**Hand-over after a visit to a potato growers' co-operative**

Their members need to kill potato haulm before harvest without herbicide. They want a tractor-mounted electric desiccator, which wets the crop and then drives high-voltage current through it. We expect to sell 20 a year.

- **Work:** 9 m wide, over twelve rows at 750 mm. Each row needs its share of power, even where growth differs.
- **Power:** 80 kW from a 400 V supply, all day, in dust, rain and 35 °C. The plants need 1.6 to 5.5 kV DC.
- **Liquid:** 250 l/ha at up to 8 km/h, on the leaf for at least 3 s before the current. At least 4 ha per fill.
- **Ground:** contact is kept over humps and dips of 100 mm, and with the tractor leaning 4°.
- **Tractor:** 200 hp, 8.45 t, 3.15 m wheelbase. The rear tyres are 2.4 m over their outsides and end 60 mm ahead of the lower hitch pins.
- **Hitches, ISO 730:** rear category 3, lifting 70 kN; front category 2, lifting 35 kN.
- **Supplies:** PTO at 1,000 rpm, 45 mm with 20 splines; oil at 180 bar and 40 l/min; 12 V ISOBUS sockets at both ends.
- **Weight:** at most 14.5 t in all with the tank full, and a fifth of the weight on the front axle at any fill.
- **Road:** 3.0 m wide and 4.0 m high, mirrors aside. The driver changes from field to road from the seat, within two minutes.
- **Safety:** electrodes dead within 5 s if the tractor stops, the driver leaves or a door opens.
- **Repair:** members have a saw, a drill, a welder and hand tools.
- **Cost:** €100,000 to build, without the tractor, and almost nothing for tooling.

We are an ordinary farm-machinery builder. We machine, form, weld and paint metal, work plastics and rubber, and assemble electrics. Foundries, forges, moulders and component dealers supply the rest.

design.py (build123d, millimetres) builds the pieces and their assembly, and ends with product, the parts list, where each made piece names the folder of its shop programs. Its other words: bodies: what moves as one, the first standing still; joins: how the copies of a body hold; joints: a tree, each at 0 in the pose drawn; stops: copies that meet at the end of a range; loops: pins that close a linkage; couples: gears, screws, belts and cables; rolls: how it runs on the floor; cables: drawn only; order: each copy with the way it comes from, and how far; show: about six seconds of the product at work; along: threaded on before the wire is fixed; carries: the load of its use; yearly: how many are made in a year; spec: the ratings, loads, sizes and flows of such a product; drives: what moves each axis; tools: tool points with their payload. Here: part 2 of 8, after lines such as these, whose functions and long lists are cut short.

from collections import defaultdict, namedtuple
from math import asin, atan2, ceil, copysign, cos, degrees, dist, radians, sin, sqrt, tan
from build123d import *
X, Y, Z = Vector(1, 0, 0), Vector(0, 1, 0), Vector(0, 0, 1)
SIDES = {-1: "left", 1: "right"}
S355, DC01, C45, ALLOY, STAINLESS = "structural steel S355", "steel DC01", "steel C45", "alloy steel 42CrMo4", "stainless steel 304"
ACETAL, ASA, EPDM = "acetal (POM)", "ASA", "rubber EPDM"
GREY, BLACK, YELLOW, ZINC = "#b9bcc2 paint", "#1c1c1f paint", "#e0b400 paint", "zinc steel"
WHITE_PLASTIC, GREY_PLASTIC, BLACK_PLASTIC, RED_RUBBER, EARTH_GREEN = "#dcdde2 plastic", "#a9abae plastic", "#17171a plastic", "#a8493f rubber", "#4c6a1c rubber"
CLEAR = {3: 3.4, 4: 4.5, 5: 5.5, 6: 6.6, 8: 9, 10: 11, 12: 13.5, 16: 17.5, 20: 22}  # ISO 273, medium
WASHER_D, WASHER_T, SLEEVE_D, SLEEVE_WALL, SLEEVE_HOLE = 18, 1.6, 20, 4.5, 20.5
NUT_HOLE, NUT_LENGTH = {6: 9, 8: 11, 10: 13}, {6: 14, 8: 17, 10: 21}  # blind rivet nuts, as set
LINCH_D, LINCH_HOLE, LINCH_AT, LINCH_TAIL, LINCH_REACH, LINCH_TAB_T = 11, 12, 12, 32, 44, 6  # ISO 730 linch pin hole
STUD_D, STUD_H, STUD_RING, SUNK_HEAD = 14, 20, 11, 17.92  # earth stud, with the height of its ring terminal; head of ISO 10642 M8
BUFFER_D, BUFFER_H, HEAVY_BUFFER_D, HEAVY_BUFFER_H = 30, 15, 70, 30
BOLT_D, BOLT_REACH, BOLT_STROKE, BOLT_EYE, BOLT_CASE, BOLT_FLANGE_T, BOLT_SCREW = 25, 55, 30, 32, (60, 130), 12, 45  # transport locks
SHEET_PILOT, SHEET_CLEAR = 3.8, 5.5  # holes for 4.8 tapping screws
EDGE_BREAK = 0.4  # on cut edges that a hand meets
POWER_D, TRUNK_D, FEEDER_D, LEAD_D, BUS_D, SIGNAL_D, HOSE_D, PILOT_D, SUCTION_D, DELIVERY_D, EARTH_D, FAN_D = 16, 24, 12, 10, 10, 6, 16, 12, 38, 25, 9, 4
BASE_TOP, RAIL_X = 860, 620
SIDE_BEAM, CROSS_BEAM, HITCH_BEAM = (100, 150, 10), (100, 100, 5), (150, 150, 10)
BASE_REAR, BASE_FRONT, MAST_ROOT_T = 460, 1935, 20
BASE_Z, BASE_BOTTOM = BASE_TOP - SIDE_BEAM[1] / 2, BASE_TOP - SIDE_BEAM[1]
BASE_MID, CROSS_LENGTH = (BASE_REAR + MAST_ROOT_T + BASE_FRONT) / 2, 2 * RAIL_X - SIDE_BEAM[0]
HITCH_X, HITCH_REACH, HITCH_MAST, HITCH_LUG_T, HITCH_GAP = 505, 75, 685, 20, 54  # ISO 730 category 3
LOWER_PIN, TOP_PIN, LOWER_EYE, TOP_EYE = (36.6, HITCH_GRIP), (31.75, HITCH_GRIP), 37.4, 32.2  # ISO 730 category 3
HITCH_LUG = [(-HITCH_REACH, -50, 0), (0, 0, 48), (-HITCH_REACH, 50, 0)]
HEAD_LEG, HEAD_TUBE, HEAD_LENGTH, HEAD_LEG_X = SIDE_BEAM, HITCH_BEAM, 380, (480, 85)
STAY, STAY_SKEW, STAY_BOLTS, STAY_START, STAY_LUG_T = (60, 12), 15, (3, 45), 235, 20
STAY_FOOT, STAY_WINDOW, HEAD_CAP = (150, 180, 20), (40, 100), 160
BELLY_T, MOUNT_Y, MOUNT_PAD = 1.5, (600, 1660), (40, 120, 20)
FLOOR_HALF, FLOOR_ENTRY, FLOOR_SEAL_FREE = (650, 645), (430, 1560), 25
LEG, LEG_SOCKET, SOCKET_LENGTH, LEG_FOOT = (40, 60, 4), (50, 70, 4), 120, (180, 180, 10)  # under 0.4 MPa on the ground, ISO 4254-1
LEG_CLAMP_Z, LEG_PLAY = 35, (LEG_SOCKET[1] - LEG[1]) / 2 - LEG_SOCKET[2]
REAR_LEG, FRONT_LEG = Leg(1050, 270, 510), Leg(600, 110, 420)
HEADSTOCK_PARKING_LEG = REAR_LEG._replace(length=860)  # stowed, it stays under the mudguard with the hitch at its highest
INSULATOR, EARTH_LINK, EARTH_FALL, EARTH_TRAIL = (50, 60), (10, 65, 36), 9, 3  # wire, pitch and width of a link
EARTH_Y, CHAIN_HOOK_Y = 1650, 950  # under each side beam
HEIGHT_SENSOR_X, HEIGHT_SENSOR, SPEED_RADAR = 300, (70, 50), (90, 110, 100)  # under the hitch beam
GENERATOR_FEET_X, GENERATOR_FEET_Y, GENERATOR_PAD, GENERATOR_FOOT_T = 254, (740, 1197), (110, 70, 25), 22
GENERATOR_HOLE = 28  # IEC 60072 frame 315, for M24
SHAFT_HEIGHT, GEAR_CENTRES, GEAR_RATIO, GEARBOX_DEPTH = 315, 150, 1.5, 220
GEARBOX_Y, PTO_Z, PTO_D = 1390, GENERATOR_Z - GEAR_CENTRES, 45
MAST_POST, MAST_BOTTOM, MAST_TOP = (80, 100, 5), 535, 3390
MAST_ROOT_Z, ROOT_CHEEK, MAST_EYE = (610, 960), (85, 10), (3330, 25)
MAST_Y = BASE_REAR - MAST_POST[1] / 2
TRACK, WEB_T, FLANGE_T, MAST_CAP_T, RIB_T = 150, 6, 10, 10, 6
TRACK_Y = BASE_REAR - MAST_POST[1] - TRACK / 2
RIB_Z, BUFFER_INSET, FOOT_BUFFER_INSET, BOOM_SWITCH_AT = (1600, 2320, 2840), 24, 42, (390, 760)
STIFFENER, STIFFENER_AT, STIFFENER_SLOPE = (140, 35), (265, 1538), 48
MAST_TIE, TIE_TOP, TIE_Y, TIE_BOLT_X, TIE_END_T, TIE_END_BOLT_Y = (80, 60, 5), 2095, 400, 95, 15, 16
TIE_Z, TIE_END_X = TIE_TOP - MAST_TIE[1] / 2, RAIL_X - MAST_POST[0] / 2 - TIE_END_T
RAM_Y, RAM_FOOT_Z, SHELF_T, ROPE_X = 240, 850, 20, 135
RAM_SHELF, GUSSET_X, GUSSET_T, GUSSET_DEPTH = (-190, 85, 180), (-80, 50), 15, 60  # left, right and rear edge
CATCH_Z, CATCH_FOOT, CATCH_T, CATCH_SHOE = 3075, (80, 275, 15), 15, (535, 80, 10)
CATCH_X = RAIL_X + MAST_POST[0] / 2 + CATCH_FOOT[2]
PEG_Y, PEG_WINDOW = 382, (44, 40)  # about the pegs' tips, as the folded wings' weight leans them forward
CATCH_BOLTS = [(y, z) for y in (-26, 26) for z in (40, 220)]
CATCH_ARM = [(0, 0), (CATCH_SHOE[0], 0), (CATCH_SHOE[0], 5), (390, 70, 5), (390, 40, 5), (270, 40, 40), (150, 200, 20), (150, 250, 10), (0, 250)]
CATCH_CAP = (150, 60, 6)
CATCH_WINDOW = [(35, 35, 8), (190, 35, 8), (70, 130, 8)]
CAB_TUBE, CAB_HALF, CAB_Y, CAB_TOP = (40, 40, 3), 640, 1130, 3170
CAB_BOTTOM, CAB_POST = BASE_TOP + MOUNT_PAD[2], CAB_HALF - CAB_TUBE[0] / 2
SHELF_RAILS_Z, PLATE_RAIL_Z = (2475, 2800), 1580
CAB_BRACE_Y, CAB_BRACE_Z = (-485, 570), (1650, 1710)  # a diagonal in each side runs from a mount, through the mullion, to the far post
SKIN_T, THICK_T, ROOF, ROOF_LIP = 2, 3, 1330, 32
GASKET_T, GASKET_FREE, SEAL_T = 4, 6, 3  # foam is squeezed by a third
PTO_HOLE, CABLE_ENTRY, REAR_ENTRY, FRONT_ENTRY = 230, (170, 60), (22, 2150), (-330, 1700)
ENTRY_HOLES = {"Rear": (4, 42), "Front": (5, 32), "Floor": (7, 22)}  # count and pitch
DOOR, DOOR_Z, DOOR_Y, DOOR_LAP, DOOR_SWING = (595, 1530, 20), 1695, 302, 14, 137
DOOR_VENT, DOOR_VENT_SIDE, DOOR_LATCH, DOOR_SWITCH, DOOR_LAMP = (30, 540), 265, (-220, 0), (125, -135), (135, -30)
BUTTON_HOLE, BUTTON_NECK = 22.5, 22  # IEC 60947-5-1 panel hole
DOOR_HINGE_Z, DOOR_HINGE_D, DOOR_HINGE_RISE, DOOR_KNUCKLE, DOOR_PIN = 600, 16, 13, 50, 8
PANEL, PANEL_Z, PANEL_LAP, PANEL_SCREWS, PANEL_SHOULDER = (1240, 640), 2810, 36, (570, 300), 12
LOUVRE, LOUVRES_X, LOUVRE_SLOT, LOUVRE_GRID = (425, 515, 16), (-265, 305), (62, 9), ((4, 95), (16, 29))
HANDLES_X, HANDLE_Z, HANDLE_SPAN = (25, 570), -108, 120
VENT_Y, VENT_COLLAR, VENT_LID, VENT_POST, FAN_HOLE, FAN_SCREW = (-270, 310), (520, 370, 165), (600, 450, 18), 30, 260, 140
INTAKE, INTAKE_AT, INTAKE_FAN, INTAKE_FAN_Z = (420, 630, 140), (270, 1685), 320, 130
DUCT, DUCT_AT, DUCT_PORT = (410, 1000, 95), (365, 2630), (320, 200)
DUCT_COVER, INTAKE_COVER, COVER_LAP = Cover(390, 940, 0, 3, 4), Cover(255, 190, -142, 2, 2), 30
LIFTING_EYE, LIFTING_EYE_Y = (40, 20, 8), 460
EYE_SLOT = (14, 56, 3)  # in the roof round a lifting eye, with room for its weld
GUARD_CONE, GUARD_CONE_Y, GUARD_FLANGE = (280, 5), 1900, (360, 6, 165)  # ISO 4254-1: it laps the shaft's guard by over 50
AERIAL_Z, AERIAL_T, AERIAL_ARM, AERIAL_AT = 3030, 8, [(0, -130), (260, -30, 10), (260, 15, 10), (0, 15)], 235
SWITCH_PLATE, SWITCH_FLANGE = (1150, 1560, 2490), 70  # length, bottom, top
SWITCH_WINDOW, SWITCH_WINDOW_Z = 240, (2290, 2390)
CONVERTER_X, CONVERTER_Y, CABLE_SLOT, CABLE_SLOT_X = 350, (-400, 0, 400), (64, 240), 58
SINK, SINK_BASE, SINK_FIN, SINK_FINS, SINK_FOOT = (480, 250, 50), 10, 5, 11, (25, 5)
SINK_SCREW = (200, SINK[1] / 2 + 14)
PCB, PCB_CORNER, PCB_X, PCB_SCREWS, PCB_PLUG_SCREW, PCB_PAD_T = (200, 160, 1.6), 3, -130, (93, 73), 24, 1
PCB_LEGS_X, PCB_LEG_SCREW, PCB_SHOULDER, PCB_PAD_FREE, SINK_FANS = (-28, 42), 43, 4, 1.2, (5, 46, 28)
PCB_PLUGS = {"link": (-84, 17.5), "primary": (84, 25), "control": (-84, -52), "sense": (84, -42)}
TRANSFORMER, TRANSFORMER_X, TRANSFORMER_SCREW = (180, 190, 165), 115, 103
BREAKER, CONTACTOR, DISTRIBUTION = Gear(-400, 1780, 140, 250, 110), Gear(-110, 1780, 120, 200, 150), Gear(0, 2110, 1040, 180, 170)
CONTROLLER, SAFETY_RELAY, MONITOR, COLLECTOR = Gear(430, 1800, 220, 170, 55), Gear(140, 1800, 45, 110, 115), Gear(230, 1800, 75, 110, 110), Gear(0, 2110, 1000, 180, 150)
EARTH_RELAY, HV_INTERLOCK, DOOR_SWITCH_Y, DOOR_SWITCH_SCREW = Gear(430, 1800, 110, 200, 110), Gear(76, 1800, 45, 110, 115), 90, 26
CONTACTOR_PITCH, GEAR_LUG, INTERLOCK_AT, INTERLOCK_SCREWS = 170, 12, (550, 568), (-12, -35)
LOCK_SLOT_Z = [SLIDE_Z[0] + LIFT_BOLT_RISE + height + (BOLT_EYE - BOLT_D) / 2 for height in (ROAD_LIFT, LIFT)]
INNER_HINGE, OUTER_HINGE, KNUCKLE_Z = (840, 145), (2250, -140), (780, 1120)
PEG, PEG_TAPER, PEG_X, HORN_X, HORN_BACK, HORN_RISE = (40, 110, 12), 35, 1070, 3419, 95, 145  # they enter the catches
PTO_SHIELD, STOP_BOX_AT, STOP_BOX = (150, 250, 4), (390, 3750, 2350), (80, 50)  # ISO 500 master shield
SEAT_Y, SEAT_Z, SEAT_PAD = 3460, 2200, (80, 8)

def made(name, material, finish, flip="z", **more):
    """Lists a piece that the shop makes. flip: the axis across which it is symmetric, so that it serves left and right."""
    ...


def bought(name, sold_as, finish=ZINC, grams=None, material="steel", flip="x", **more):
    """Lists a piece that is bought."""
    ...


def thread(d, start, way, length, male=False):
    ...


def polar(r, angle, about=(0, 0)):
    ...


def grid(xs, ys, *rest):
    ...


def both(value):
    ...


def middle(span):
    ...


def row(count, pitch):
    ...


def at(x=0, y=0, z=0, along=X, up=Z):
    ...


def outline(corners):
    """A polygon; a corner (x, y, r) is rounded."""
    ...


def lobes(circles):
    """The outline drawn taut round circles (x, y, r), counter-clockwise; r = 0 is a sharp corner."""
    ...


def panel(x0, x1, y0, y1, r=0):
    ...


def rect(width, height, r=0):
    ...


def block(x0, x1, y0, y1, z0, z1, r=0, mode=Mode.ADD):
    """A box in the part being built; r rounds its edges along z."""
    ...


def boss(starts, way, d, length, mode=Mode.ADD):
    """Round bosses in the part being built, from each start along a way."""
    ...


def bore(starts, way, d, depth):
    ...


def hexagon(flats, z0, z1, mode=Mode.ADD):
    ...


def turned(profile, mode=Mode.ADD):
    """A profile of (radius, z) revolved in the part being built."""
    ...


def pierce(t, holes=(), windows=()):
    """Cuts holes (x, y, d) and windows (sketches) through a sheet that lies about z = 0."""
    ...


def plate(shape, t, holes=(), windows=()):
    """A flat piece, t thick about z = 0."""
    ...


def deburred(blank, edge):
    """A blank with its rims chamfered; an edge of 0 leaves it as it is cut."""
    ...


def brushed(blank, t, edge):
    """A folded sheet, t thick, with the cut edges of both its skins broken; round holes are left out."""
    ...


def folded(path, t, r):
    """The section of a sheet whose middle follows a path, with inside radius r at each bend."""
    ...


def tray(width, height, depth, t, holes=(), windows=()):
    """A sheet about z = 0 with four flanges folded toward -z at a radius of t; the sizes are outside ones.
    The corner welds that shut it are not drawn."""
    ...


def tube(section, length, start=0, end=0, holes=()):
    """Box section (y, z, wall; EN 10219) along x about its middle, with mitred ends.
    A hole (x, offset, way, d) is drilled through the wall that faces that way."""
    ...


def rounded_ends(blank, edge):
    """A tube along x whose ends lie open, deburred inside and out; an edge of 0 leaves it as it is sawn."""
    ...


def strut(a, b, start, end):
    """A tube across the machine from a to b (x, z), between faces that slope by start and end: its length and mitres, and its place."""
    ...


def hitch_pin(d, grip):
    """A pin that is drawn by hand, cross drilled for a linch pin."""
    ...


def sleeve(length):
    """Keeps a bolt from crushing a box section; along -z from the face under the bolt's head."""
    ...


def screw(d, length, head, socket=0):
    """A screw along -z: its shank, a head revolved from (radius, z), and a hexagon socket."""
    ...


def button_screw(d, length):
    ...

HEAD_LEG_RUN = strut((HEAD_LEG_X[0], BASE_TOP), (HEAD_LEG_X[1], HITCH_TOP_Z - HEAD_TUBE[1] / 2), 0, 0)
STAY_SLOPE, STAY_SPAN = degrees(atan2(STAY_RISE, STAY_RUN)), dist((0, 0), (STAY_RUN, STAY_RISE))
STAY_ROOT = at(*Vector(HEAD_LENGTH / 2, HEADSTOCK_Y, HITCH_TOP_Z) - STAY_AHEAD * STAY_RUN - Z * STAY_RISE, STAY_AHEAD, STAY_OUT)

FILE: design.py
STAY_LINE = STAY_ROOT * Rot(0, 0, STAY_SLOPE) * Pos(0, 0, STAY_LUG_T + STAY[1] / 2)  # along the middle of a stay, from the base to the head
STAY_ENTRY = Axis(STAY_LINE.position, Plane(STAY_LINE).x_dir).intersect(Plane.ZX.offset(CAB_Y + CAB_HALF + SKIN_T + SEAL_T / 2))
STAY_FOOT_X, BASE_STUD_X = (CROSS_LENGTH - STAY_FOOT[0]) / 2, -370


@made("Side beam", S355, GREY, "y")
def make_side_beam():
    return tube(SIDE_BEAM, BASE_FRONT - BASE_REAR - MAST_ROOT_T, holes=[(EARTH_Y - BASE_MID, 0, -Z, 10)])


@made("Cross beam", S355, GREY)
def make_cross_beam():
    return tube(CROSS_BEAM, CROSS_LENGTH)


@made("Hitch beam", S355, GREY)
def make_hitch_beam():
    return tube(HITCH_BEAM, CROSS_LENGTH, holes=[(x, 0, -Z, 10) for x in row(3, HEIGHT_SENSOR_X)])


@made("Floor bearer", S355, GREY)
def make_floor_bearer():
    return tube(CAB_TUBE, CROSS_LENGTH)


@made("Headstock leg", S355, GREY)
def make_headstock_leg():
    return tube(HEAD_LEG, *HEAD_LEG_RUN.cut)


@made("Headstock head", S355, GREY)
def make_headstock_head():
    return tube(HEAD_TUBE, HEAD_LENGTH, STAY_SKEW, -STAY_SKEW)


@made("Headstock cap", S355, GREY)
def make_headstock_cap():
    return plate(rect(HEAD_CAP, HEAD_CAP, 20), STAY_LUG_T, [(*polar(along, STAY_SLOPE), 16) for along in row(*STAY_BOLTS)])


@made("Headstock stay", S355, GREY)
def make_headstock_stay():
    """It takes the top link's pull straight down to the base."""
    span = STAY_SPAN - STAY_START
    holes = [(end + along, 0, CLEAR[16]) for end, along in grid(both(span / 2), row(*STAY_BOLTS))]
    return plate(rect(round(2 * holes[-1][0] + STAY[0]), STAY[0]), STAY[1], holes)


@made("Stay lug", S355, GREY)
def make_stay_lug():
    holes, half = [(*polar(STAY_START + along, STAY_SLOPE), 16) for along in row(*STAY_BOLTS)], STAY_FOOT[1] / 2 - 10
    return plate(lobes([(-half, 0, 0), (half, 0, 0), (*holes[-1][:2], 36)]), STAY_LUG_T, holes)


@made("Stay foot", S355, GREY)
def make_stay_foot():
    return plate(rect(*STAY_FOOT[:2], 10), STAY_FOOT[2])


@made("Lower hitch lug", S355, GREY)
def make_lower_hitch_lug():
    return plate(lobes(HITCH_LUG), HITCH_LUG_T, [(0, 0, LOWER_EYE)])


@made("Top hitch lug", S355, GREY)
def make_top_hitch_lug():
    return plate(lobes(HITCH_LUG), HITCH_LUG_T, [(0, 0, TOP_EYE)])


@made("Lower hitch pin", ALLOY, ZINC, "y")
def make_lower_hitch_pin():
    return hitch_pin(*LOWER_PIN)


@made("Top hitch pin", ALLOY, ZINC, "y")
def make_top_hitch_pin():
    return hitch_pin(*TOP_PIN)


@made("Linch pin tab", S355, GREY)
def make_linch_pin_tab():
    return plate(lobes([(0, 0, LINCH_HOLE), *grid([LINCH_AT], both(LINCH_HOLE + 2), 0)]), LINCH_TAB_T, [(0, 0, LINCH_HOLE)])


@made("Belly plate", DC01, GREY)
def make_belly_plate(edge=EDGE_BREAK):
    """The cabinet's floor, about its middle. It is welded tight round the pads that stand through it."""
    pads = [*grid(both(GENERATOR_FEET_X), GENERATOR_FEET_Y, GENERATOR_PAD), *grid(both(RAIL_X), MOUNT_Y, MOUNT_PAD), *grid(both(STAY_FOOT_X), GENERATOR_FEET_Y[:1], STAY_FOOT)]
    windows = [Pos(x, y - CAB_Y) * rect(size[0] + 2, size[1] + 2, 6) for x, y, size in (*pads, (*FLOOR_ENTRY, CABLE_ENTRY))]
    return deburred(plate(panel(*both(FLOOR_HALF[0]), *both(FLOOR_HALF[1]), 5), BELLY_T, [(BASE_STUD_X, GENERATOR_FEET_Y[0] - CAB_Y, STUD_D + 6)], windows), edge)


END_SEAL_WIDTH = CAB_Y + CAB_HALF - MOUNT_Y[1] - MOUNT_PAD[1] / 2


@made("Floor end seal", "foam", "black rubber")
def make_floor_end_seal():
    return plate(rect(2 * CAB_HALF, END_SEAL_WIDTH), FLOOR_SEAL_FREE)


@made("Floor side seal", "foam", "black rubber")
def make_floor_side_seal():
    return plate(rect(MOUNT_Y[1] - MOUNT_Y[0] - MOUNT_PAD[1], CAB_TUBE[0]), FLOOR_SEAL_FREE)


@bought("Earthing insulator", "post insulator 6 kV, 50 x 60, with M10 stud and M10 insert", "#6b3226 plastic", 220, "resin", threads=[thread(10, (0, 0, 0), -Z, 14, True), thread(10, (0, 0, INSULATOR[1]), -Z, 18)])
def make_earthing_insulator():
    r, height = INSULATOR[0] / 2, INSULATOR[1]
    with BuildPart() as part:
        add(screw(10, 14, [(5, 0), *[(r - 7 * (k % 2), height * k / 8) for k in range(9)]]))
        bore([(0, 0, height)], -Z, 10, 18)
    return part.part


@bought("Earthing chain", "stainless long-link drag chain DIN 763 10 x 65, with swivel eye bolt M10 and ring terminal", "stainless steel", 1550, "stainless steel", threads=[thread(10, (0, 0, 0), Z, 15, True)])
def make_earthing_chain():
    """It trails on the soil, and is too short to reach the other chain; the links are drawn as one piece."""
    wire, pitch, width = EARTH_LINK
    step, lying = pitch + 1, wire / 2 + (width - wire) / 2 * sin(radians(45))
    slope = degrees(asin((BASE_BOTTOM - INSULATOR[1] - wire - 2 - step - lying) / (EARTH_FALL * step)))
    path = SlotOverall(pitch + wire, width - wire).wire()
    link = sweep(Plane(path @ 0, z_dir=path % 0) * Circle(wire / 2), path)
    with BuildPart() as part:
        boss([(0, 0, 0)], Z, 10, 15)
        hexagon(24, -8, 0)
        joint = Z * (-wire - 2)
        for k, fall in enumerate([90, *[slope] * EARTH_FALL, *[0] * EARTH_TRAIL]):
            way = -Vector(0, *polar(step, fall))
            add(at(*joint + way / 2, way, X) * Rot(45 * (-1) ** k, 0, 0) * link)
            joint += way
    return part.part


@bought("Chain hook", "weld-on hook 6 mm with spring latch", GREY, 80)
def make_chain_hook():
    """For the road, the last link of an earthing chain is hung in it. The latch is drawn shut, as one with the hook."""
    with BuildPart() as part:
        block(*both(10), *both(25), 0, 6, 3)
        extrude(Plane.YZ * folded([(-15, 0), (-15, 48), (15, 48), (15, 26)], 6, 10), 4, both=True)
        block(*both(4), 11, 12.5, 0, 30)
    return part.part


@bought("Height sensor", "radar height sensor 12 V 2 W, 0.2 to 2 m to the soil through the crop, 4 to 20 mA, IP69K, with M10 stud", BLACK_PLASTIC, 300, "PBT-GF30", threads=[thread(10, (0, 0, 0), -Z, 12, True)])
def make_height_sensor():
    d, height = HEIGHT_SENSOR
    return screw(10, 12, [(5, 0), (d / 2, 0), (d / 2, height - 8), (d / 2 - 8, height)])


@bought("Speed radar", "ground speed radar 12 V 5 W, pulses to ISO 11786, IP69K, with M10 stud", BLACK_PLASTIC, 550, "PBT-GF30", threads=[thread(10, (0, 0, 0), -Z, 12, True)])
def make_speed_radar():
    """Its face slants, to look along the ground."""
    width, length, height = SPEED_RADAR
    with BuildPart() as part:
        add(screw(10, 12, [(5, 0)]))
        extrude(Plane.YZ * outline([(-length / 2, 0), (length / 2, 0), (length / 2, 25, 8), (-length / 2, height, 8)]), width / 2, both=True)
    return part.part


@made("Generator pad", S355, GREY)
def make_generator_pad():
    return plate(rect(*GENERATOR_PAD[:2], 8), GENERATOR_PAD[2], [(0, 0, 24)])


@made("Cabinet mount", S355, GREY)
def make_cabinet_mount():
    return plate(rect(*MOUNT_PAD[:2], 5), MOUNT_PAD[2], [(0, 0, 10)])


@made("Leg socket", S355, GREY, "y")
def make_leg_socket():
    return tube(LEG_SOCKET, SOCKET_LENGTH, holes=[(z, 0, way, CLEAR[10]) for z, way in ((0, Z), (0, -Z), (LEG_CLAMP_Z, -Z))])


@bought("Weld nut M10", "weld nut DIN 929 M10", GREY, 10, threads=[thread(10, (0, 0, 0), Z, 8)])
def make_weld_nut_m10():
    with BuildPart() as part:
        hexagon(17, 0, 8)
        Hole(5)
    return part.part


def parking_leg(leg):
    return tube(LEG, leg.length, holes=[(leg.stowed + x - leg.length / 2, 0, way, CLEAR[10]) for x in (0, leg.drop) for way in both(Z)])


@made("Parking leg", S355, BLACK)
def make_parking_leg(edge=EDGE_BREAK):
    return rounded_ends(parking_leg(REAR_LEG), edge)


@made("Headstock parking leg", S355, BLACK)
def make_headstock_parking_leg(edge=EDGE_BREAK):
    return rounded_ends(parking_leg(HEADSTOCK_PARKING_LEG), edge)


@made("Front parking leg", S355, BLACK)
def make_front_parking_leg():
    return parking_leg(FRONT_LEG)


@made("Parking foot", S355, BLACK)
def make_parking_foot():
    return plate(rect(*LEG_FOOT[:2], 10), LEG_FOOT[2], [(0, 0, 10)])  # drain


@made("Mast post", S355, GREY)
def make_mast_post():
    mid = middle((MAST_BOTTOM, MAST_TOP))
    catch = [(CATCH_Z + z - mid, y, Y, NUT_HOLE[10]) for y, z in CATCH_BOLTS]
    tie = [(TIE_Z - mid, y, *hole) for y in both(TIE_END_BOLT_Y) for hole in ((-Y, CLEAR[10]), (Y, SLEEVE_HOLE))]
    return tube(MAST_POST, MAST_TOP - MAST_BOTTOM, holes=[*catch, *tie, (MAST_EYE[0] - mid, 0, -Y, MAST_EYE[1])])


@made("Mast root plate", S355, GREY)
def make_mast_root_plate(edge=EDGE_BREAK):
    """It shuts the side beam, and spreads the post's couple into all four of its walls"""
    return deburred(plate(panel(-SIDE_BEAM[0] / 2, SIDE_BEAM[0] / 2 + 10, *both((MAST_ROOT_Z[1] - MAST_ROOT_Z[0]) / 2), 5), MAST_ROOT_T), edge)


@made("Mast root cheek", S355, GREY)
def make_mast_root_cheek():
    """It lies on a side of the post, in line with a web of the side beam"""
    (depth, t), half = ROOT_CHEEK, (MAST_ROOT_Z[1] - MAST_ROOT_Z[0]) / 2 - 5
    return plate(outline([(0, -half), (0, half), (-depth, half - 40, 15), (-depth, 40 - half, 15)]), t, [(BOOM_SWITCH_AT[0] - BASE_REAR, BOOM_SWITCH_AT[1] - BASE_Z, 8)])


@bought("Boom switch", "inductive safety switch 12 V, two channels, side sensing to 20 mm, with M8 stud", "#e0b400 plastic", 90, "PBT-GF30", threads=[thread(8, (0, 0, 0), -Z, 9, True)])
def make_boom_switch():
    """It senses the carriage's cheek, which is beside it only at the working height."""
    return screw(8, 9, [(4, 0), (20, 0), (20, 23), (18, 25)])


@made("Mast sleeve", S355, GREY, "y")
def make_mast_sleeve():
    return sleeve(MAST_POST[0] - MAST_POST[2])


@made("Mast web", S355, GREY)
def make_mast_web():
    """The carriage's locking bolt enters the slot anywhere from the road height up, and is then lowered on to its end."""
    with BuildPart() as part:
        Box(MAST_TOP - MAST_BOTTOM, WEB_T, TRACK)
        with BuildSketch(Plane.XZ):
            with Locations((middle(LOCK_SLOT_Z) - middle((MAST_BOTTOM, MAST_TOP)), 0)):
                SlotCenterToCenter(LOCK_SLOT_Z[1] - LOCK_SLOT_Z[0], BOLT_EYE)
        extrude(amount=WEB_T, both=True, mode=Mode.SUBTRACT)
    return part.part


@made("Mast flange", S355, GREY)
def make_mast_flange():
    return plate(rect(MAST_TOP - MAST_BOTTOM, MAST_POST[0]), FLANGE_T)


@made("Mast rib", S355, GREY)
def make_mast_rib():
    inner, outer, half = WEB_T / 2, MAST_POST[0] / 2 - 2, TRACK / 2
    return plate(outline([(inner + 8, -half), (outer, -half), (outer, half), (inner + 8, half), (inner, half - 8), (inner, 8 - half)]), RIB_T)


@made("Mast stiffener", S355, GREY)
def make_mast_stiffener():
    return plate(rect(*STIFFENER), RIB_T)


@made("Mast foot", S355, GREY)
def make_mast_foot():
    half, back, reach = MAST_POST[0] / 2, -TRACK / 2 - FLANGE_T, FOOT_BUFFER_INSET + HEAVY_BUFFER_D / 2 + 3
    shape = outline([(half, back, 4), (half, TRACK / 2 + MAST_POST[1], 4), (-half, TRACK / 2 + MAST_POST[1], 4), (-reach, 40, 20), (-reach, back, 20)])
    return plate(shape, MAST_CAP_T, [(-FOOT_BUFFER_INSET, 0, 10), (0, MAST_Y - TRACK_Y, 12)])  # with the post's drain


@made("Mast cap", S355, GREY)
def make_mast_cap():
    return plate(panel(*both(MAST_POST[0] / 2), -TRACK / 2 - FLANGE_T, TRACK / 2 + MAST_POST[1], 4), MAST_CAP_T, [(-BUFFER_INSET, 0, 8)])


@made("Mast tie", S355, GREY)
def make_mast_tie():
    return tube(MAST_TIE, 2 * TIE_END_X, holes=[(x, 0, Z, NUT_HOLE[10]) for x in both(TIE_BOLT_X)])


@made("Mast tie end", S355, GREY)
def make_mast_tie_end():
    return plate(panel(-MAST_TIE[0] / 2, MAST_TIE[0] / 2 + 10, *both(MAST_TIE[1] / 2 + 6), 5), TIE_END_T, [(MAST_Y - TIE_Y + y, 0, 10) for y in both(TIE_END_BOLT_Y)])


@made("Ram shelf", S355, GREY)
def make_ram_shelf():
    left, right, rear = RAM_SHELF
    shape = outline([(left, rear - RAM_Y, 20), (right, rear - RAM_Y, 20), (right, BASE_REAR - RAM_Y), (left, BASE_REAR - RAM_Y)])
    return plate(shape, SHELF_T, grid((0, -ROPE_X), [0], CLEAR[20]))


@made("Shelf gusset", S355, GREY)
def make_shelf_gusset():
    length = BASE_REAR - RAM_SHELF[2] - 10
    return plate(outline([(0, 0), (-length, 0), (-length, -20), (-80, -GUSSET_DEPTH), (0, -GUSSET_DEPTH)]), GUSSET_T)


@made("Catch foot", S355, YELLOW)
def make_catch_foot():
    width, height, t = CATCH_FOOT
    return plate(panel(*both(width / 2), -15, height - 15, 6), t, [(y, z, CLEAR[10]) for y, z in CATCH_BOLTS])


@made("Catch arm", S355, YELLOW)
def make_catch_arm(edge=EDGE_BREAK):
    return deburred(plate(outline(CATCH_ARM), CATCH_T, windows=[outline(CATCH_WINDOW)]), edge)


@made("Catch cap", S355, YELLOW)
def make_catch_cap():
    length, width, t = CATCH_CAP
    return plate(panel(0, length, *both(width / 2), 5), t)


@made("Catch shoe", S355, YELLOW)
def make_catch_shoe(edge=EDGE_BREAK):
    """As the folded boom rises the last of its way, the peg of each wing enters its window."""
    length, width, t = CATCH_SHOE
    inner = sum(INNER_HINGE)
    windows = [Pos(x - CATCH_X, PEG_Y - MAST_Y) * rect(*PEG_WINDOW, 4) for x in (inner, inner - 2 * OUTER_HINGE[1] - HORN_BACK)]
    return deburred(plate(panel(0, length, 15 - width, 15, 5), t, windows=windows), edge)


GENERATOR = "PTO generator set: brushless alternator 100 kVA 400 V 50 Hz with flanged 1:1.5 helical gearbox"
PINION_R = GEAR_CENTRES / (1 + GEAR_RATIO)


@bought("Alternator stator", GENERATOR, "#2d4f7c paint", 330000, flip="x")
def make_alternator_stator():
    """Its axis is z, which points to the rear from the gearbox flange."""
    feet = [GEARBOX_Y - y for y in GENERATOR_FEET_Y]
    with BuildPart() as part:
        turned([(0, 0), (250, 0), (250, 30), (230, 30), (230, 720), (200, 760), (200, 830), (0, 830)])
        for z in feet:
            block(*both(190), -SHAFT_HEIGHT, -100, z - 35, z + 35)
            block(*both(GENERATOR_FEET_X + 45), -SHAFT_HEIGHT, GENERATOR_FOOT_T - SHAFT_HEIGHT, z - 35, z + 35)
        block(*both(150), 150, 320, 420, 700, 10)  # terminal box
        bore([(x, -SHAFT_HEIGHT, z) for x in both(GENERATOR_FEET_X) for z in feet], Y, GENERATOR_HOLE, GENERATOR_FOOT_T)
        turned([(0, 0), (35, 0), (35, 60), (142, 60), (142, 700), (35, 700), (35, 780), (0, 780)], Mode.SUBTRACT)
    return part.part


@bought("Alternator rotor", GENERATOR, "copper", 140000)
def make_alternator_rotor():
    with BuildPart() as part:
        turned([(0, -190), (34.95, -190), (34.95, 60.2), (140, 60.2), (140, 699.8), (34.95, 699.8), (34.95, 770), (0, 770)])
        boss([(0, 0, -150)], Z, 2 * PINION_R - 0.5, 90)  # the pinion, at its pitch circle
    return part.part


@bought("Gearbox case", GENERATOR, "#2d4f7c paint", 70000, "cast iron")
def make_gearbox_case():
    with BuildPart() as part:
        boss([(0, 0, -25)], Z, 500, 25)
        extrude(lobes([(0, -GEAR_CENTRES, 130), (0, 0, 100)]), GEARBOX_DEPTH, dir=-Z)
        boss([(0, -GEAR_CENTRES, -240)], Z, 120, 20)
        for y, gear, shaft, depth in ((0, PINION_R, 70, 195), (-GEAR_CENTRES, GEAR_CENTRES - PINION_R, 55, 240)):
            bore([(0, y, -150.2)], Z, 2 * gear + 16, 90.4)
            bore([(0, y, 0)], -Z, shaft, depth)
    return part.part


def pto_stub(z, way):
    """An ISO 500 type 3 stub in the part being built."""
    boss([(0, 0, z)], way, PTO_D - 0.1, 90)
    block(PTO_D / 2 - 4.05, PTO_D, *both(PTO_D), *sorted((z + 5 * way.Z, z + 90 * way.Z)), mode=Mode.SUBTRACT)


@bought("Gearbox input shaft", GENERATOR, "steel", 20000)
def make_gearbox_input_shaft():
    with BuildPart() as part:
        boss([(0, 0, -245)], Z, 54.9, 225)
        boss([(0, 0, -150)], Z, 2 * (GEAR_CENTRES - PINION_R) - 0.5, 90)  # the wheel, at its pitch circle
        pto_stub(-245, -Z)
    return part.part


# ---------------------------------------------------------------- Cabinet
CAB_RAIL, CAB_MID = 2 * CAB_POST - CAB_TUBE[0], (CAB_BOTTOM + CAB_TOP) / 2
PANEL_HOLES = grid((-PANEL_SCREWS[0], 0, PANEL_SCREWS[0]), both(PANEL_SCREWS[1]))
DOOR_OPENING, PANEL_OPENING = [v - 2 * DOOR_LAP for v in DOOR[:2]], [v - 2 * PANEL_LAP for v in PANEL]
SWITCHGEAR = [("Main breaker", BREAKER, -X), *[("Contactor", CONTACTOR._replace(y=CONTACTOR.y + y), -X) for y in both(CONTACTOR_PITCH / 2)], ("Distribution unit", DISTRIBUTION, -X),
              ("Controller", CONTROLLER, -X), ("Safety relay", SAFETY_RELAY, -X), ("Insulation monitor", MONITOR, -X), ("High-voltage terminal box", COLLECTOR, X),
              ("Earth-fault relay", EARTH_RELAY, X), ("High-voltage interlock", HV_INTERLOCK, -X)]
GUARD_HOLES = [polar(GUARD_FLANGE[2], angle) for angle in range(45, 360, 90)]
LOUVRE_HOLES = grid(row(3, LOUVRE[0] / 2 - 20), both(LOUVRE[1] / 2 - 11))
LOUVRE_WINDOW = (LOUVRE[0] - 30, LOUVRE[1] - 44)
LIFTING_EYES = grid(both(CAB_POST), both(LIFTING_EYE_Y))
BAY_Z = (CAB_BOTTOM + CAB_TUBE[1], SHELF_RAILS_Z[0] - CAB_TUBE[1] / 2)  # behind the doors
BRACE_FOOT, BRACE_HEAD = zip(CAB_BRACE_Y, BAY_Z)
BRACE_NODES = list(zip(both(CAB_TUBE[0] / 2), CAB_BRACE_Z))
CAB_BRACES = {"Cabinet lower brace": strut(BRACE_FOOT, BRACE_NODES[0], 0, 90), "Cabinet upper brace": strut(BRACE_NODES[1], BRACE_HEAD, 90, 0)}


@made("Cabinet post", S355, GREY)
def make_cabinet_post():
    return tube(CAB_TUBE, CAB_TOP - CAB_BOTTOM)


@made("Cabinet rail", S355, GREY)
def make_cabinet_rail():
    return tube(CAB_TUBE, CAB_RAIL)


@made("Door mullion", S355, GREY)
def make_door_mullion():
    """It backs the wall between two doors, and both latch behind it"""
    return tube(CAB_TUBE, BAY_Z[1] - BAY_Z[0])


@made("Cabinet lower brace", S355, GREY)
def make_cabinet_lower_brace():
    return tube(CAB_TUBE, *CAB_BRACES["Cabinet lower brace"].cut)


@made("Cabinet upper brace", S355, GREY)
def make_cabinet_upper_brace():
    return tube(CAB_TUBE, *CAB_BRACES["Cabinet upper brace"].cut)


@made("Cabinet sill", S355, GREY)
def make_cabinet_sill():
    mounts = [(y - CAB_Y, 0, *hole) for y in MOUNT_Y for hole in ((-Z, CLEAR[10]), (Z, SLEEVE_HOLE))]
    return tube(CAB_TUBE, CAB_RAIL, holes=mounts + [(y + dy, 0, Z, NUT_HOLE[6]) for y, dy in grid(both(DOOR_SWITCH_Y), both(DOOR_SWITCH_SCREW))])


@made("Sill sleeve", S355, GREY)
def make_sill_sleeve():
    return sleeve(CAB_TUBE[1] - CAB_TUBE[2])


def wall(t, holes=(), windows=()):
    """A side of the cabinet about its middle; holes and windows (x, z, width, height) are given by their height above the ground."""
    cuts = [Pos(x, z - CAB_MID) * rect(width, height, 10) for x, z, width, height in windows]
    return plate(rect(2 * CAB_HALF - 6, CAB_TOP - CAB_BOTTOM - 6, 3), t, [(x, z - CAB_MID, d) for x, z, d in holes], cuts)


@made("Front wall", DC01, GREY)
def make_front_wall(edge=EDGE_BREAK):
    holes = [(0, PTO_Z, PTO_HOLE), *[(x, PTO_Z + z, NUT_HOLE[6]) for x, z in GUARD_HOLES]]
    return deburred(wall(SKIN_T, holes, [(*FRONT_ENTRY, *CABLE_ENTRY), *grid(both(STAY_ENTRY.X), [STAY_ENTRY.Z], *STAY_WINDOW)]), edge)


@bought("PTO guard cone", "implement guard cone 280 with wall flange, sealing lips and eye for the shaft guard's chain", BLACK_PLASTIC, 1400, "HDPE")
def make_pto_guard_cone():
    """About the front wall's face. It reaches back to the gearbox, and so shuts the shaft off from the cabinet."""
    (mouth, t), (flange, flange_t, _), wall_y = GUARD_CONE, GUARD_FLANGE, CAB_Y + CAB_HALF + SKIN_T
    neck, back, ahead = PTO_HOLE / 2 - 1, GEARBOX_Y + GEARBOX_DEPTH - wall_y, GUARD_CONE_Y - wall_y
    with BuildPart() as part:
        turned([(neck - t, back), (neck, back), (neck, 0), (flange / 2, 0), (flange / 2, flange_t), (mouth / 2, flange_t), (mouth / 2 + t, ahead), (mouth / 2, ahead),
                (mouth / 2 - t, flange_t), (neck - t, flange_t)])
        bore([(x, y, 0) for x, y in GUARD_HOLES], Z, CLEAR[6], flange_t)
    return part.part


@made("Rear wall", DC01, GREY)
def make_rear_wall(edge=EDGE_BREAK):
    ports = grid(both(INTAKE_AT[0]), [INTAKE_AT[1]], INTAKE[0] - 60, INTAKE[1] - 60) + [(x, DUCT_AT[1] + z, *DUCT_PORT) for x, z in grid(both(DUCT_AT[0]), row(3, 330))]
    return deburred(wall(SKIN_T, windows=[(*REAR_ENTRY, *CABLE_ENTRY), *ports]), edge)


@made("Side wall", DC01, GREY)
def make_side_wall(edge=EDGE_BREAK):
    return deburred(wall(THICK_T, [(x, PANEL_Z + z, NUT_HOLE[6]) for x, z in PANEL_HOLES], [(0, PANEL_Z, *PANEL_OPENING), *grid(both(DOOR_Y), [DOOR_Z], *DOOR_OPENING)]), edge)

def entry_seal(entry, sizes):
    """Each hole is a tenth smaller than its cable, which it grips."""
    width, height = CABLE_ENTRY
    return plate(rect(width + 40, height + 40, 10), SEAL_T, [(x, 0, 0.9 * d) for x, d in zip(row(*ENTRY_HOLES[entry]), sizes)])


@made("Rear cable grommet", EPDM, "black rubber")
def make_rear_cable_grommet():
    return entry_seal("Rear", [BUS_D, *[TRUNK_D] * 3])


@made("Front cable grommet", EPDM, "black rubber")
def make_front_cable_grommet():
    return entry_seal("Front", [SIGNAL_D, POWER_D, *[BUS_D] * 3])


@made("Floor cable grommet", EPDM, "black rubber")
def make_floor_cable_grommet():
    return entry_seal("Floor", [EARTH_D, EARTH_D, *[SIGNAL_D] * 5])


@made("Stay grommet", EPDM, "black rubber")
def make_stay_grommet():
    return plate(rect(*[v + 40 for v in STAY_WINDOW], 10), SEAL_T, windows=[rect(STAY[1] + 0.5, round(STAY[0] / cos(radians(STAY_SLOPE))) + 2)])


@made("Roof", DC01, GREY)
def make_roof(edge=EDGE_BREAK):
    """The lifting eyes stand through it on the frame's rails, and their welds fill and seal its slots."""
    slots = [Pos(*spot) * rect(*EYE_SLOT) for spot in LIFTING_EYES]
    return brushed(tray(ROOF, ROOF, ROOF_LIP, SKIN_T, grid([0], VENT_Y, FAN_HOLE), slots), SKIN_T, edge)


@made("Lifting eye", S355, GREY)
def make_lifting_eye():
    """Four of them carry the cabinet alone, as it is set on the base."""
    width, hole, t = LIFTING_EYE
    return plate(lobes([(0, hole + 5, width / 2), *grid(both(width / 2 + 5), [0], 0)]), t, [(0, hole + 5, hole)])


@made("Vent collar", DC01, "#9b999b paint")
def make_vent_collar():
    return tray(*VENT_COLLAR, THICK_T, [(0, 0, FAN_HOLE), *grid(both(FAN_SCREW), both(FAN_SCREW), NUT_HOLE[6])])


@made("Vent lid", DC01, GREY)
def make_vent_lid():
    return tray(*VENT_LID, SKIN_T, grid(both(FAN_SCREW), both(FAN_SCREW), CLEAR[6]))


@bought("Roof fan", "radial roof fan 12 V 60 W, 900 m3/h, with guard", BLACK_PLASTIC, 2600, "PA6")
def make_roof_fan():
    posts = grid(both(FAN_SCREW), both(FAN_SCREW), 0)
    with BuildPart() as part:
        block(*both(FAN_SCREW + 15), *both(FAN_SCREW + 15), 0, 4, 15)
        boss([(0, 0, 0)], -Z, FAN_HOLE - 4, 100)
        bore([(*polar(82, angle), 4) for angle in range(0, 360, 60)], -Z, 74, 104)
        boss(posts, Z, 20, VENT_POST)
        bore(posts, Z, CLEAR[6], VENT_POST)
    return part.part


@bought("Screw M6x50, nylon patch", "ISO7380 M6x50", "stainless steel")
def make_screw_m6x50():
    return button_screw(6, 50)


def sheet_screw(length):
    return screw(4.8, length, [(2.4, 0), (4.75, 0), (4.75, 1.6), (2.8, 3.5)])


@bought("Sheet screw", "TAPPING 4.8x19", "stainless steel")
def make_sheet_screw():
    return sheet_screw(19)


@bought("Long sheet screw", "TAPPING 4.8x25", "stainless steel")
def make_long_sheet_screw():
    return sheet_screw(25)


def grille_screws(side, x=0, y=0):
    return [(x + offset, y + offset) for offset in both(side / 2 - 10)]


def with_grille(size, side, x, y, holes=(), windows=()):
    """A tray with the cut-out and the pilot holes for a filter grille."""
    return tray(*size, SKIN_T, [*holes, *[(*spot, SHEET_PILOT) for spot in grille_screws(side, x, y)]], [*windows, Pos(x, y) * rect(side - 40, side - 40, 5)])


def grille(side, depth):
    with BuildPart() as part:
        block(*both(side / 2), *both(side / 2), 0, 10, 8)
        block(*both(side / 2 - 21), *both(side / 2 - 21), -depth, 0, 6)
        block(*both(side / 2 - 24), *both(side / 2 - 24), -depth, 0, 4, Mode.SUBTRACT)
        slots = [Pos(x, y) * rect(side / 2 - 42, 14) for x, y in grid(both(side / 4 - 12), row((side - 60) // 22, 22))]
        pierce(20, [(*spot, SHEET_CLEAR) for spot in grille_screws(side)], slots)
    return part.part


def cover_screws(cover):
    """Round the rim of a cover, about its middle."""
    xs, ys = [row(count, (size - COVER_LAP) / (count - 1)) for count, size in ((cover.columns, cover.width), (cover.rows, cover.height))]
    return [(x, y) for x, y in grid(xs, ys) if x in (xs[0], xs[-1]) or y in (ys[0], ys[-1])]


def cover_window(cover):
    return rect(cover.width - 2 * COVER_LAP, cover.height - 2 * COVER_LAP, 10)


def cover_seat(cover):
    """The pilot holes and the window in the housing under a cover."""
    return [(x, cover.z + y, SHEET_PILOT) for x, y in cover_screws(cover)], [Pos(0, cover.z) * cover_window(cover)]


def cover_plate(cover, t, windows=()):
    return plate(rect(cover.width, cover.height, 6), t, [(*spot, SHEET_CLEAR) for spot in cover_screws(cover)], windows)


@made("Intake housing", DC01, GREY)
def make_intake_housing():
    return with_grille(INTAKE, INTAKE_FAN, 0, INTAKE_FAN_Z, *cover_seat(INTAKE_COVER))


@made("Intake cover", DC01, GREY)
def make_intake_cover():
    return cover_plate(INTAKE_COVER, SKIN_T)


@made("Intake gasket", "foam", "black rubber")
def make_intake_gasket():
    return cover_plate(INTAKE_COVER, GASKET_FREE, [cover_window(INTAKE_COVER)])


@bought("Filter fan", "filter fan 12 V 40 W, 320 x 320, IP54", "#8c8c8a plastic", 2400, "ASA")
def make_filter_fan():
    return grille(INTAKE_FAN, 100)


@bought("Door filter", "filter grille 265 x 265, IP54", "#b4b4b2 plastic", 600, "ASA")
def make_door_filter():
    return grille(DOOR_VENT_SIDE, 16)


@made("Air duct", DC01, GREY)
def make_air_duct(edge=EDGE_BREAK):
    return brushed(tray(*DUCT, SKIN_T, *cover_seat(DUCT_COVER)), SKIN_T, edge)


@made("Duct cover", DC01, GREY)
def make_duct_cover(edge=EDGE_BREAK):
    return deburred(cover_plate(DUCT_COVER, SKIN_T), edge)


@made("Duct gasket", "foam", "black rubber")
def make_duct_gasket():
    return cover_plate(DUCT_COVER, GASKET_FREE, [cover_window(DUCT_COVER)])


@made("Control door", DC01, GREY)
def make_control_door(edge=EDGE_BREAK):
    return brushed(with_grille(DOOR, DOOR_VENT_SIDE, *DOOR_VENT, [(*spot, BUTTON_HOLE) for spot in (DOOR_LATCH, DOOR_SWITCH, DOOR_LAMP)]), SKIN_T, edge)


@made("Plain door", DC01, GREY)
def make_plain_door(edge=EDGE_BREAK):
    return brushed(tray(*DOOR, SKIN_T, [(*DOOR_LATCH, BUTTON_HOLE)]), SKIN_T, edge)


@made("Door gasket", "foam", "black rubber")
def make_door_gasket():
    return plate(rect(DOOR[0] + 2, DOOR[1] + 12, 10), GASKET_FREE, windows=[rect(*DOOR_OPENING, 10)])


@bought("Hinge knuckle, wall", "weld-on hinge knuckle 16 x 50 with foot", GREY, 70)
def make_wall_knuckle():
    r = DOOR_HINGE_D / 2 - 1
    return plate(lobes([(0, 0, r), (-r, -DOOR_HINGE_RISE, 0), (r, -DOOR_HINGE_RISE, 0)]), DOOR_KNUCKLE, [(0, 0, DOOR_PIN)])


@bought("Hinge knuckle, door", "weld-on hinge knuckle 16 x 50 with flat", GREY, 60)
def make_door_knuckle():
    r = DOOR_HINGE_D / 2
    return plate(lobes([(0, 0, r - 0.5), (-r, 4, 0), (-r, -4, 0)]), DOOR_KNUCKLE, [(0, 0, DOOR_PIN + 0.2)])


@bought("Door hinge pin", "grooved pin ISO 8746 8 x 90 with round head", "stainless steel", 38, "stainless steel")
def make_door_hinge_pin():
    return screw(DOOR_PIN, 90, [(DOOR_PIN / 2, 0), (7, 0), (4, 4)])


NECK_LENGTH = DOOR[2] + GASKET_T + THICK_T + 8
NECK_THREAD = [thread(BUTTON_NECK, (0, 0, 0), -Z, NECK_LENGTH, True)]


def panel_fitting():
    """The threaded neck of a fitting in a door's hole."""
    boss([(0, 0, 0)], -Z, BUTTON_NECK, NECK_LENGTH)


@bought("Back nut", "back nut M22 x 1.5", grams=10, threads=[thread(BUTTON_NECK, (0, 0, 0), Z, 6)])
def make_back_nut():
    with BuildPart() as part:
        hexagon(27, 0, 6)
        Hole(BUTTON_NECK / 2)
    return part.part


LOCK = "keyed quarter-turn cam lock with long housing, end stops and detent, with swing handle or plain insert"
LOCK_NECK, LOCK_SPINDLE = DOOR[2] + GASKET_T + THICK_T + CAB_TUBE[0], 12
LOCK_THREAD = [thread(BUTTON_NECK, (0, 0, 0), -Z, LOCK_NECK, True)]


def lock_barrel():
    boss([(0, 0, 0)], -Z, BUTTON_NECK, LOCK_NECK)
    bore([(0, 0, -LOCK_NECK)], Z, LOCK_SPINDLE + 0.1, LOCK_NECK - 5)


@bought("Lock cam", LOCK, grams=70)
def make_lock_cam():
    """Its tip lies behind the mullion between the doors; its bevel draws the door on to the gasket."""
    with BuildPart() as part:
        tongue = Pos(0, 0, -3) * lobes([(0, 0, 14), (13 - DOOR_Y - DOOR_LATCH[0], 0, 10)])
        extrude(tongue, 3, dir=-Z)
        loft([tongue, lobes([(0, 0, 8), (13 - DOOR_Y - DOOR_LATCH[0], 0, 4)])])
        boss([(0, 0, 0)], Z, LOCK_SPINDLE, LOCK_NECK - 6)
    return part.part


@bought("Door handle", LOCK, BLACK_PLASTIC, 260, "zinc", threads=LOCK_THREAD)
def make_door_handle():
    with BuildPart() as part:
        lock_barrel()
        block(*both(18), *both(82), 0, 12, 10)
        block(*both(11), -70, 74, 12, 24, 8)
    return part.part


@bought("Door lock", LOCK, GREY, 90, "zinc", threads=LOCK_THREAD)
def make_door_lock():
    with BuildPart() as part:
        lock_barrel()
        boss([(0, 0, 0)], Z, 28, 4)
    return part.part


def red_knob():
    panel_fitting()
    block(*both(45), *both(45), 0, 10, 8)
    turned([(0, 10), (22, 10), (22, 20), (33, 20), (33, 34, 8), (0, 34)])


@bought("Main switch", "lockable main switch and emergency stop, two channels, 22 mm", "#b5372a plastic", 250, "PA6", threads=NECK_THREAD)
def make_main_switch():
    with BuildPart() as part:
        red_knob()
        block(*both(7), *both(32), 30, 42, 5)
    return part.part


@bought("Emergency stop button", "emergency stop button, two channels, 22 mm", "#b5372a plastic", 200, "PA6", threads=NECK_THREAD)
def make_emergency_stop_button():
    with BuildPart() as part:
        red_knob()
    return part.part


@bought("Cab stop box", "emergency stop button for the cab, two channels, in a box with key selector for road, service and field, reset and start buttons, and magnet foot", "#b5372a plastic", 450, "PA6")
def make_cab_stop_box():
    side, height = STOP_BOX
    with BuildPart() as part:
        block(*both(side / 2), *both(side / 2), 0, height, 8)
        turned([(0, height), (12, height), (12, height + 14), (20, height + 14), (20, height + 28, 6), (0, height + 28)])
        boss([(0, -side / 2, height / 2)], -Y, BUTTON_NECK, 6)
        boss([(*polar(side / 2 - 3, angle), height) for angle in (135, 225, 315)], Z, 16, 8)  # key selector, start and reset
    return part.part


@bought("Seat switch", "seat occupancy pad, two channels, closed above 25 kg, self-adhesive", BLACK_PLASTIC, 60, "PA6")
def make_seat_switch():
    side, t = SEAT_PAD
    return plate(rect(side, side, 15), t)


@bought("Reset button", "lit reset button with sounder 12 V, 22 mm", BLACK_PLASTIC, 50, "PA6", threads=NECK_THREAD)
def make_reset_button():
    with BuildPart() as part:
        panel_fitting()
        boss([(0, 0, 0)], Z, 30, 14)
    return part.part


@made("Service panel", DC01, GREY)
def make_service_panel(edge=EDGE_BREAK):
    handles = grid(HANDLES_X, [HANDLE_Z + z for z in both(HANDLE_SPAN / 2)])
    windows = [Pos(x, 0) * rect(*LOUVRE_WINDOW, 10) for x in LOUVRES_X]
    pilots = [(mid + x, y, SHEET_PILOT) for mid in LOUVRES_X for x, y in LOUVRE_HOLES]
    return deburred(plate(rect(*PANEL, 8), SKIN_T, [(*spot, PANEL_SHOULDER + 1) for spot in PANEL_HOLES] + [(*spot, 7) for spot in handles] + pilots, windows), edge)


@made("Panel gasket", "foam", "black rubber")
def make_panel_gasket():
    return plate(rect(PANEL_OPENING[0] + 24, 2 * PANEL_SCREWS[1] + 28, 10), GASKET_FREE, [(*spot, PANEL_SHOULDER + 1) for spot in PANEL_HOLES], [rect(*PANEL_OPENING, 10)])


@made("Louvre plate", DC01, GREY)
def make_louvre_plate(edge=EDGE_BREAK):
    with BuildPart() as slot:
        Box(*[v + 2 * SKIN_T for v in LOUVRE_SLOT], SKIN_T)
        add(deburred(plate(rect(*LOUVRE[:2]), SKIN_T, windows=[rect(*LOUVRE_SLOT)]), edge), mode=Mode.SUBTRACT)
    with BuildPart() as part:
        add(brushed(tray(*LOUVRE, SKIN_T, [(*spot, SHEET_CLEAR) for spot in LOUVRE_HOLES]), SKIN_T, edge))
        with Locations(*grid(*[row(*run) for run in LOUVRE_GRID])):
            add(slot.part, mode=Mode.SUBTRACT)
    return part.part


@made("Filter mat", "foam", "#55565c plastic")
def make_filter_mat():
    """Open-cell foam that keeps rain and chaff off the converters."""
    return plate(rect(*[v - 2 for v in LOUVRE_WINDOW], 10), LOUVRE[2] - SKIN_T)


@bought("Panel handle", "bow handle 120, M6 inserts", BLACK_PLASTIC, 70, "PA6", threads=[thread(6, (0, y, 0), Z, 14) for y in both(HANDLE_SPAN / 2)])
def make_panel_handle():
    half = HANDLE_SPAN / 2
    with BuildPart() as part:
        extrude(Plane.YZ * folded([(-half, 0), (-half, 36), (half, 36), (half, 0)], 16, 10), 11, both=True)
        bore(grid([0], both(half), 0), Z, 6, 14)
    return part.part


@bought("Panel screw", "knob screw M6 x 15 with 12 x 6 shoulder, 32 across", BLACK_PLASTIC, 15, "PA6", threads=[thread(6, (0, 0, -6), -Z, 15, True)])
def make_panel_screw():
    """Its shoulder seats on the wall, and so sets the squeeze of the gasket."""
    r, seat = PANEL_SHOULDER / 2, GASKET_T + SKIN_T
    return screw(6, seat + 15, [(3, -seat), (r, -seat), (r, 0), (16, 0), (16, 9), (13, 12)])


@made("Aerial arm", S355, GREY)
def make_aerial_arm():
    return plate(outline(AERIAL_ARM), AERIAL_T, [(AERIAL_AT, -8, 8)], [outline([(25, -92, 8), (190, -28, 4), (190, -12, 4), (25, -12, 8)])])


@bought("Aerial", "mobile radio aerial with M8 side stud", "#55565c plastic", 150, "PA6", threads=[thread(8, (0, 0, 0), -Z, 8, True)])
def make_aerial():
    with BuildPart() as part:
        add(screw(8, 8, [(4, 0), (17, 0), (17, 30)]))
        boss([(0, 0, 18)], Y, 12, 210)
    return part.part


SINK_HOLES = grid(both(CONVERTER_X + SINK_SCREW[0]), [y + dy for y in CONVERTER_Y for dy in both(SINK_SCREW[1])])
INTERLOCK_HOLES = [(side * (INTERLOCK_AT[0] + x), INTERLOCK_AT[1]) for side, x in grid(SIDES, INTERLOCK_SCREWS)]


@bought("Panel switch", "plunger safety switch, two channels, 6 mm overtravel", "#b5372a plastic", 150, "PA6-GF30")
def make_panel_switch():
    """The service panel holds its plunger in."""
    reach = CAB_HALF + THICK_T + GASKET_T - INTERLOCK_AT[0]
    with BuildPart() as part:
        block(0, reach - 12, *both(15), 0, 30, 2)
        block(INTERLOCK_SCREWS[1] - 10, 5, *both(10), 0, 4, 2)
        boss([(0, 0, 15)], X, 10, reach)
        bore(grid(INTERLOCK_SCREWS, [0], 0), Z, CLEAR[6], 4)
    return part.part


@bought("Door switch", "plunger safety switch on a foot, two channels, 6 mm overtravel", "#b5372a plastic", 140, "PA6-GF30", "y")
def make_door_switch():
    """It stands on a sill, and the shut door holds its plunger in."""
    with BuildPart() as part:
        block(*both(14), *both(DOOR_SWITCH_SCREW + 9), 0, 4, 2)
        block(*both(14), *both(15), 0, 55, 2)
        boss([(0, 0, 42)], X, 10, CAB_HALF + THICK_T + GASKET_T + DOOR[2] - SKIN_T - CAB_POST)
        bore(grid([0], both(DOOR_SWITCH_SCREW), 0), Z, CLEAR[6], 4)
    return part.part


@made("Converter shelf", DC01, GREY)
def make_converter_shelf():
    edge, notch = CAB_POST, CAB_POST - CAB_TUBE[0] / 2 - 6
    corner = [(edge, notch), (notch, notch, 3), (notch, edge)]
    shape = outline([(*Vector(x, y).rotate(Axis.Z, turn).to_tuple()[:2], *r) for turn in range(0, 360, 90) for x, y, *r in corner])
    return plate(shape, THICK_T, [(*spot, NUT_HOLE[6]) for spot in SINK_HOLES + INTERLOCK_HOLES], [Pos(x, y) * rect(*CABLE_SLOT, 15) for x, y in grid(both(CABLE_SLOT_X), CONVERTER_Y)])


def gear_screws(gear):
    """Two lugs across the corners, or four on a long unit."""
    return [(x * (gear.width / 2 - GEAR_LUG), y * (gear.height / 2 + GEAR_LUG)) for x, y in grid(SIDES, SIDES) if x == y or gear.width > 2 * gear.height]


@made("Switch plate", DC01, GREY)
def make_switch_plate():
    """Its flanges carry the heavy units, whose lugs stand beside them, to the rails above and below."""
    length, bottom, top = SWITCH_PLATE
    half, rim = (length - THICK_T) / 2, THICK_T / 2 - SWITCH_FLANGE
    holes = [(gear.y + way.X * y, gear.z + z - CAB_MID, NUT_HOLE[6]) for _, gear, way in SWITCHGEAR for y, z in gear_screws(gear)]
    with BuildPart() as part:
        extrude(Plane.XZ.offset(CAB_MID - bottom) * folded([(-half, rim), (-half, 0), (half, 0), (half, rim)], THICK_T, THICK_T), top - bottom, dir=Y)
        pierce(THICK_T, holes, [Pos(y, -CAB_MID) * panel(*both(SWITCH_WINDOW / 2), *SWITCH_WINDOW_Z, 20) for y in CONVERTER_Y])
    return part.part


def switchgear(gear):
    """A housing on its back, with a raised front and two or four lugs."""
    half, high = gear.width / 2, gear.height / 2
    with BuildPart() as part:
        block(-half, half, -high, high, 0, gear.depth - 15, 3)
        block(-half + 4, half - 4, *both(high / 2), 0, gear.depth, 3)
        for x, y in gear_screws(gear):
            block(x - GEAR_LUG + 3, x + GEAR_LUG - 3, y - GEAR_LUG, y + GEAR_LUG, 0, 4)
            bore([(x, y, 0)], Z, CLEAR[6], 4)
    return part.part


@bought("Main breaker", "three-pole circuit breaker 400 V 160 A", "#3a3b3f plastic", 3500, "PA6-GF30")
def make_main_breaker():
    return switchgear(BREAKER)


@bought("Contactor", "three-pole contactor 400 V 160 A, coil 12 V", "#d0d0cc plastic", 3300, "PA6-GF30")
def make_contactor():
    return switchgear(CONTACTOR)


@bought("Distribution unit", "rectifier 400 V to 560 V DC 160 A with mains filter, busbars, twelve 16 A fuses and a fused 12 V rail", "#8d9096 paint", 42000)
def make_distribution_unit():
    return switchgear(DISTRIBUTION)


@bought("Controller", "ISOBUS controller 12 V with two CAN ports and 24 outputs of 4 A", "aluminium", 1300, "aluminium")
def make_controller():
    return switchgear(CONTROLLER)


@bought("Safety relay", "two-channel safety relay 12 V with manual reset", "#e0b400 plastic", 300, "PA6")
def make_safety_relay():
    return switchgear(SAFETY_RELAY)


@bought("High-voltage interlock", "two-channel safety controller 12 V with 20 inputs, two of 4 to 20 mA, minimum-speed monitor, CAN and monitored start", "#e0b400 plastic", 400, "PA6")
def make_high_voltage_interlock():
    return switchgear(HV_INTERLOCK)


@bought("Insulation monitor", "insulation, voltage and frequency monitor 400 V", "#d0d0cc plastic", 450, "PA6")
def make_insulation_monitor():
    return switchgear(MONITOR)


@bought("Earth-fault relay", "earth-fault relay 12 V for circuits to 6 kV DC: trips at 50 V from frame to soil, 30 mA to earth, loss of soil contact or a shorted probe", "#d0d0cc plastic", 1200, "PA6")
def make_earth_fault_relay():
    return switchgear(EARTH_RELAY)


@bought("High-voltage terminal box", "terminal box 6 kV with 24 terminals", "#d5d3cf plastic", 7000, "PC")
def make_high_voltage_terminal_box():
    return switchgear(COLLECTOR)


def sink_section():
    """The extrusion (y, z): a base with fins below it, and a foot on each outer fin."""
    half, height, (foot, foot_t) = SINK[1] / 2, SINK[2], SINK_FOOT
    pitch, root = (SINK[1] - SINK_FIN) / (SINK_FINS - 1), SINK[2] - SINK_BASE
    gap = (pitch - SINK_FIN) / 2
    gaps = [corner for y in row(SINK_FINS - 1, pitch) for corner in ((y - gap, 0), (y - gap, root), (y + gap, root), (y + gap, 0))]
    return [(-half - foot, 0), *gaps, (half + foot, 0), (half + foot, foot_t), (half, foot_t), (half, height), (-half, height), (-half, foot_t), (-half - foot, foot_t)]


PCB_HOLES = grid(both(PCB_SCREWS[0]), both(PCB_SCREWS[1])) + [(copysign(PCB_SCREWS[0], PCB_PLUGS[use][0]), PCB_PLUGS[use][1] - PCB_PLUG_SCREW) for use in ("link", "primary")]
PCB_HOLES += grid(PCB_LEGS_X, [PCB_LEG_SCREW])  # between the transistors of each leg of the bridge


@made("Converter heat sink", "aluminium 6063-T6", "aluminium")
def make_converter_heat_sink():
    with BuildPart() as part:
        extrude(Plane.YZ * outline(sink_section()), SINK[0] / 2, both=True)
        bore([(PCB_X + x, y, SINK[2]) for x, y in PCB_HOLES], -Z, 3, 7)
        bore([(TRANSFORMER_X + x, x / abs(x) * SINK_GAP_Y, SINK[2]) for x in both(TRANSFORMER_SCREW)], -Z, 6, SINK_BASE)
        bore(grid([SINK_SCREW[0]], both(SINK_SCREW[1]), 0), Z, CLEAR[6], SINK_FOOT[1])
    return part.part


SINK_GAP_Y = 2.5 * (SINK[1] - SINK_FIN) / (SINK_FINS - 1)


@made("Converter board", "FR4", "green")
def make_converter_board():
    with BuildPart() as part:
        extrude(rect(*PCB[:2], PCB_CORNER), PCB[2], dir=Z)
        bore([(x, y, 0) for x, y in PCB_HOLES], Z, PCB_SHOULDER + 0.3, PCB[2])
    return part.part


@made("Thermal pad", "silicone", "#7d8fa8 rubber")
def make_thermal_pad():
    return plate(rect(PCB[0] + 10, PCB[1] + 10, 5), PCB_PAD_FREE, [(x, y, PCB_SHOULDER + 0.5) for x, y in PCB_HOLES])


@bought("Heat sink fan", "tray of five 40 mm fans 12 V 7 W, 60 m3/h, with guard", BLACK_PLASTIC, 320, "PBT-GF30")
def make_heat_sink_fan():
    """About the middle of the heat sink, whose screws hold its lugs. It blows through the tunnels between the fins."""
    (count, pitch, depth), end, foot_t = SINK_FANS, SINK[0] / 2, SINK_FOOT[1]
    with BuildPart() as part:
        block(end, end + depth, *both(SINK_SCREW[1] + 9), 0, pitch, 2)
        for y in both(SINK_SCREW[1]):
            block(SINK_SCREW[0] - 9, end + 4, y - 9, y + 9, foot_t, foot_t + SKIN_T)
        bore(grid([end], row(count, pitch), pitch / 2), X, pitch - 8, depth)
        bore(grid([SINK_SCREW[0]], both(SINK_SCREW[1]), foot_t), Z, CLEAR[6], SKIN_T)
    return part.part
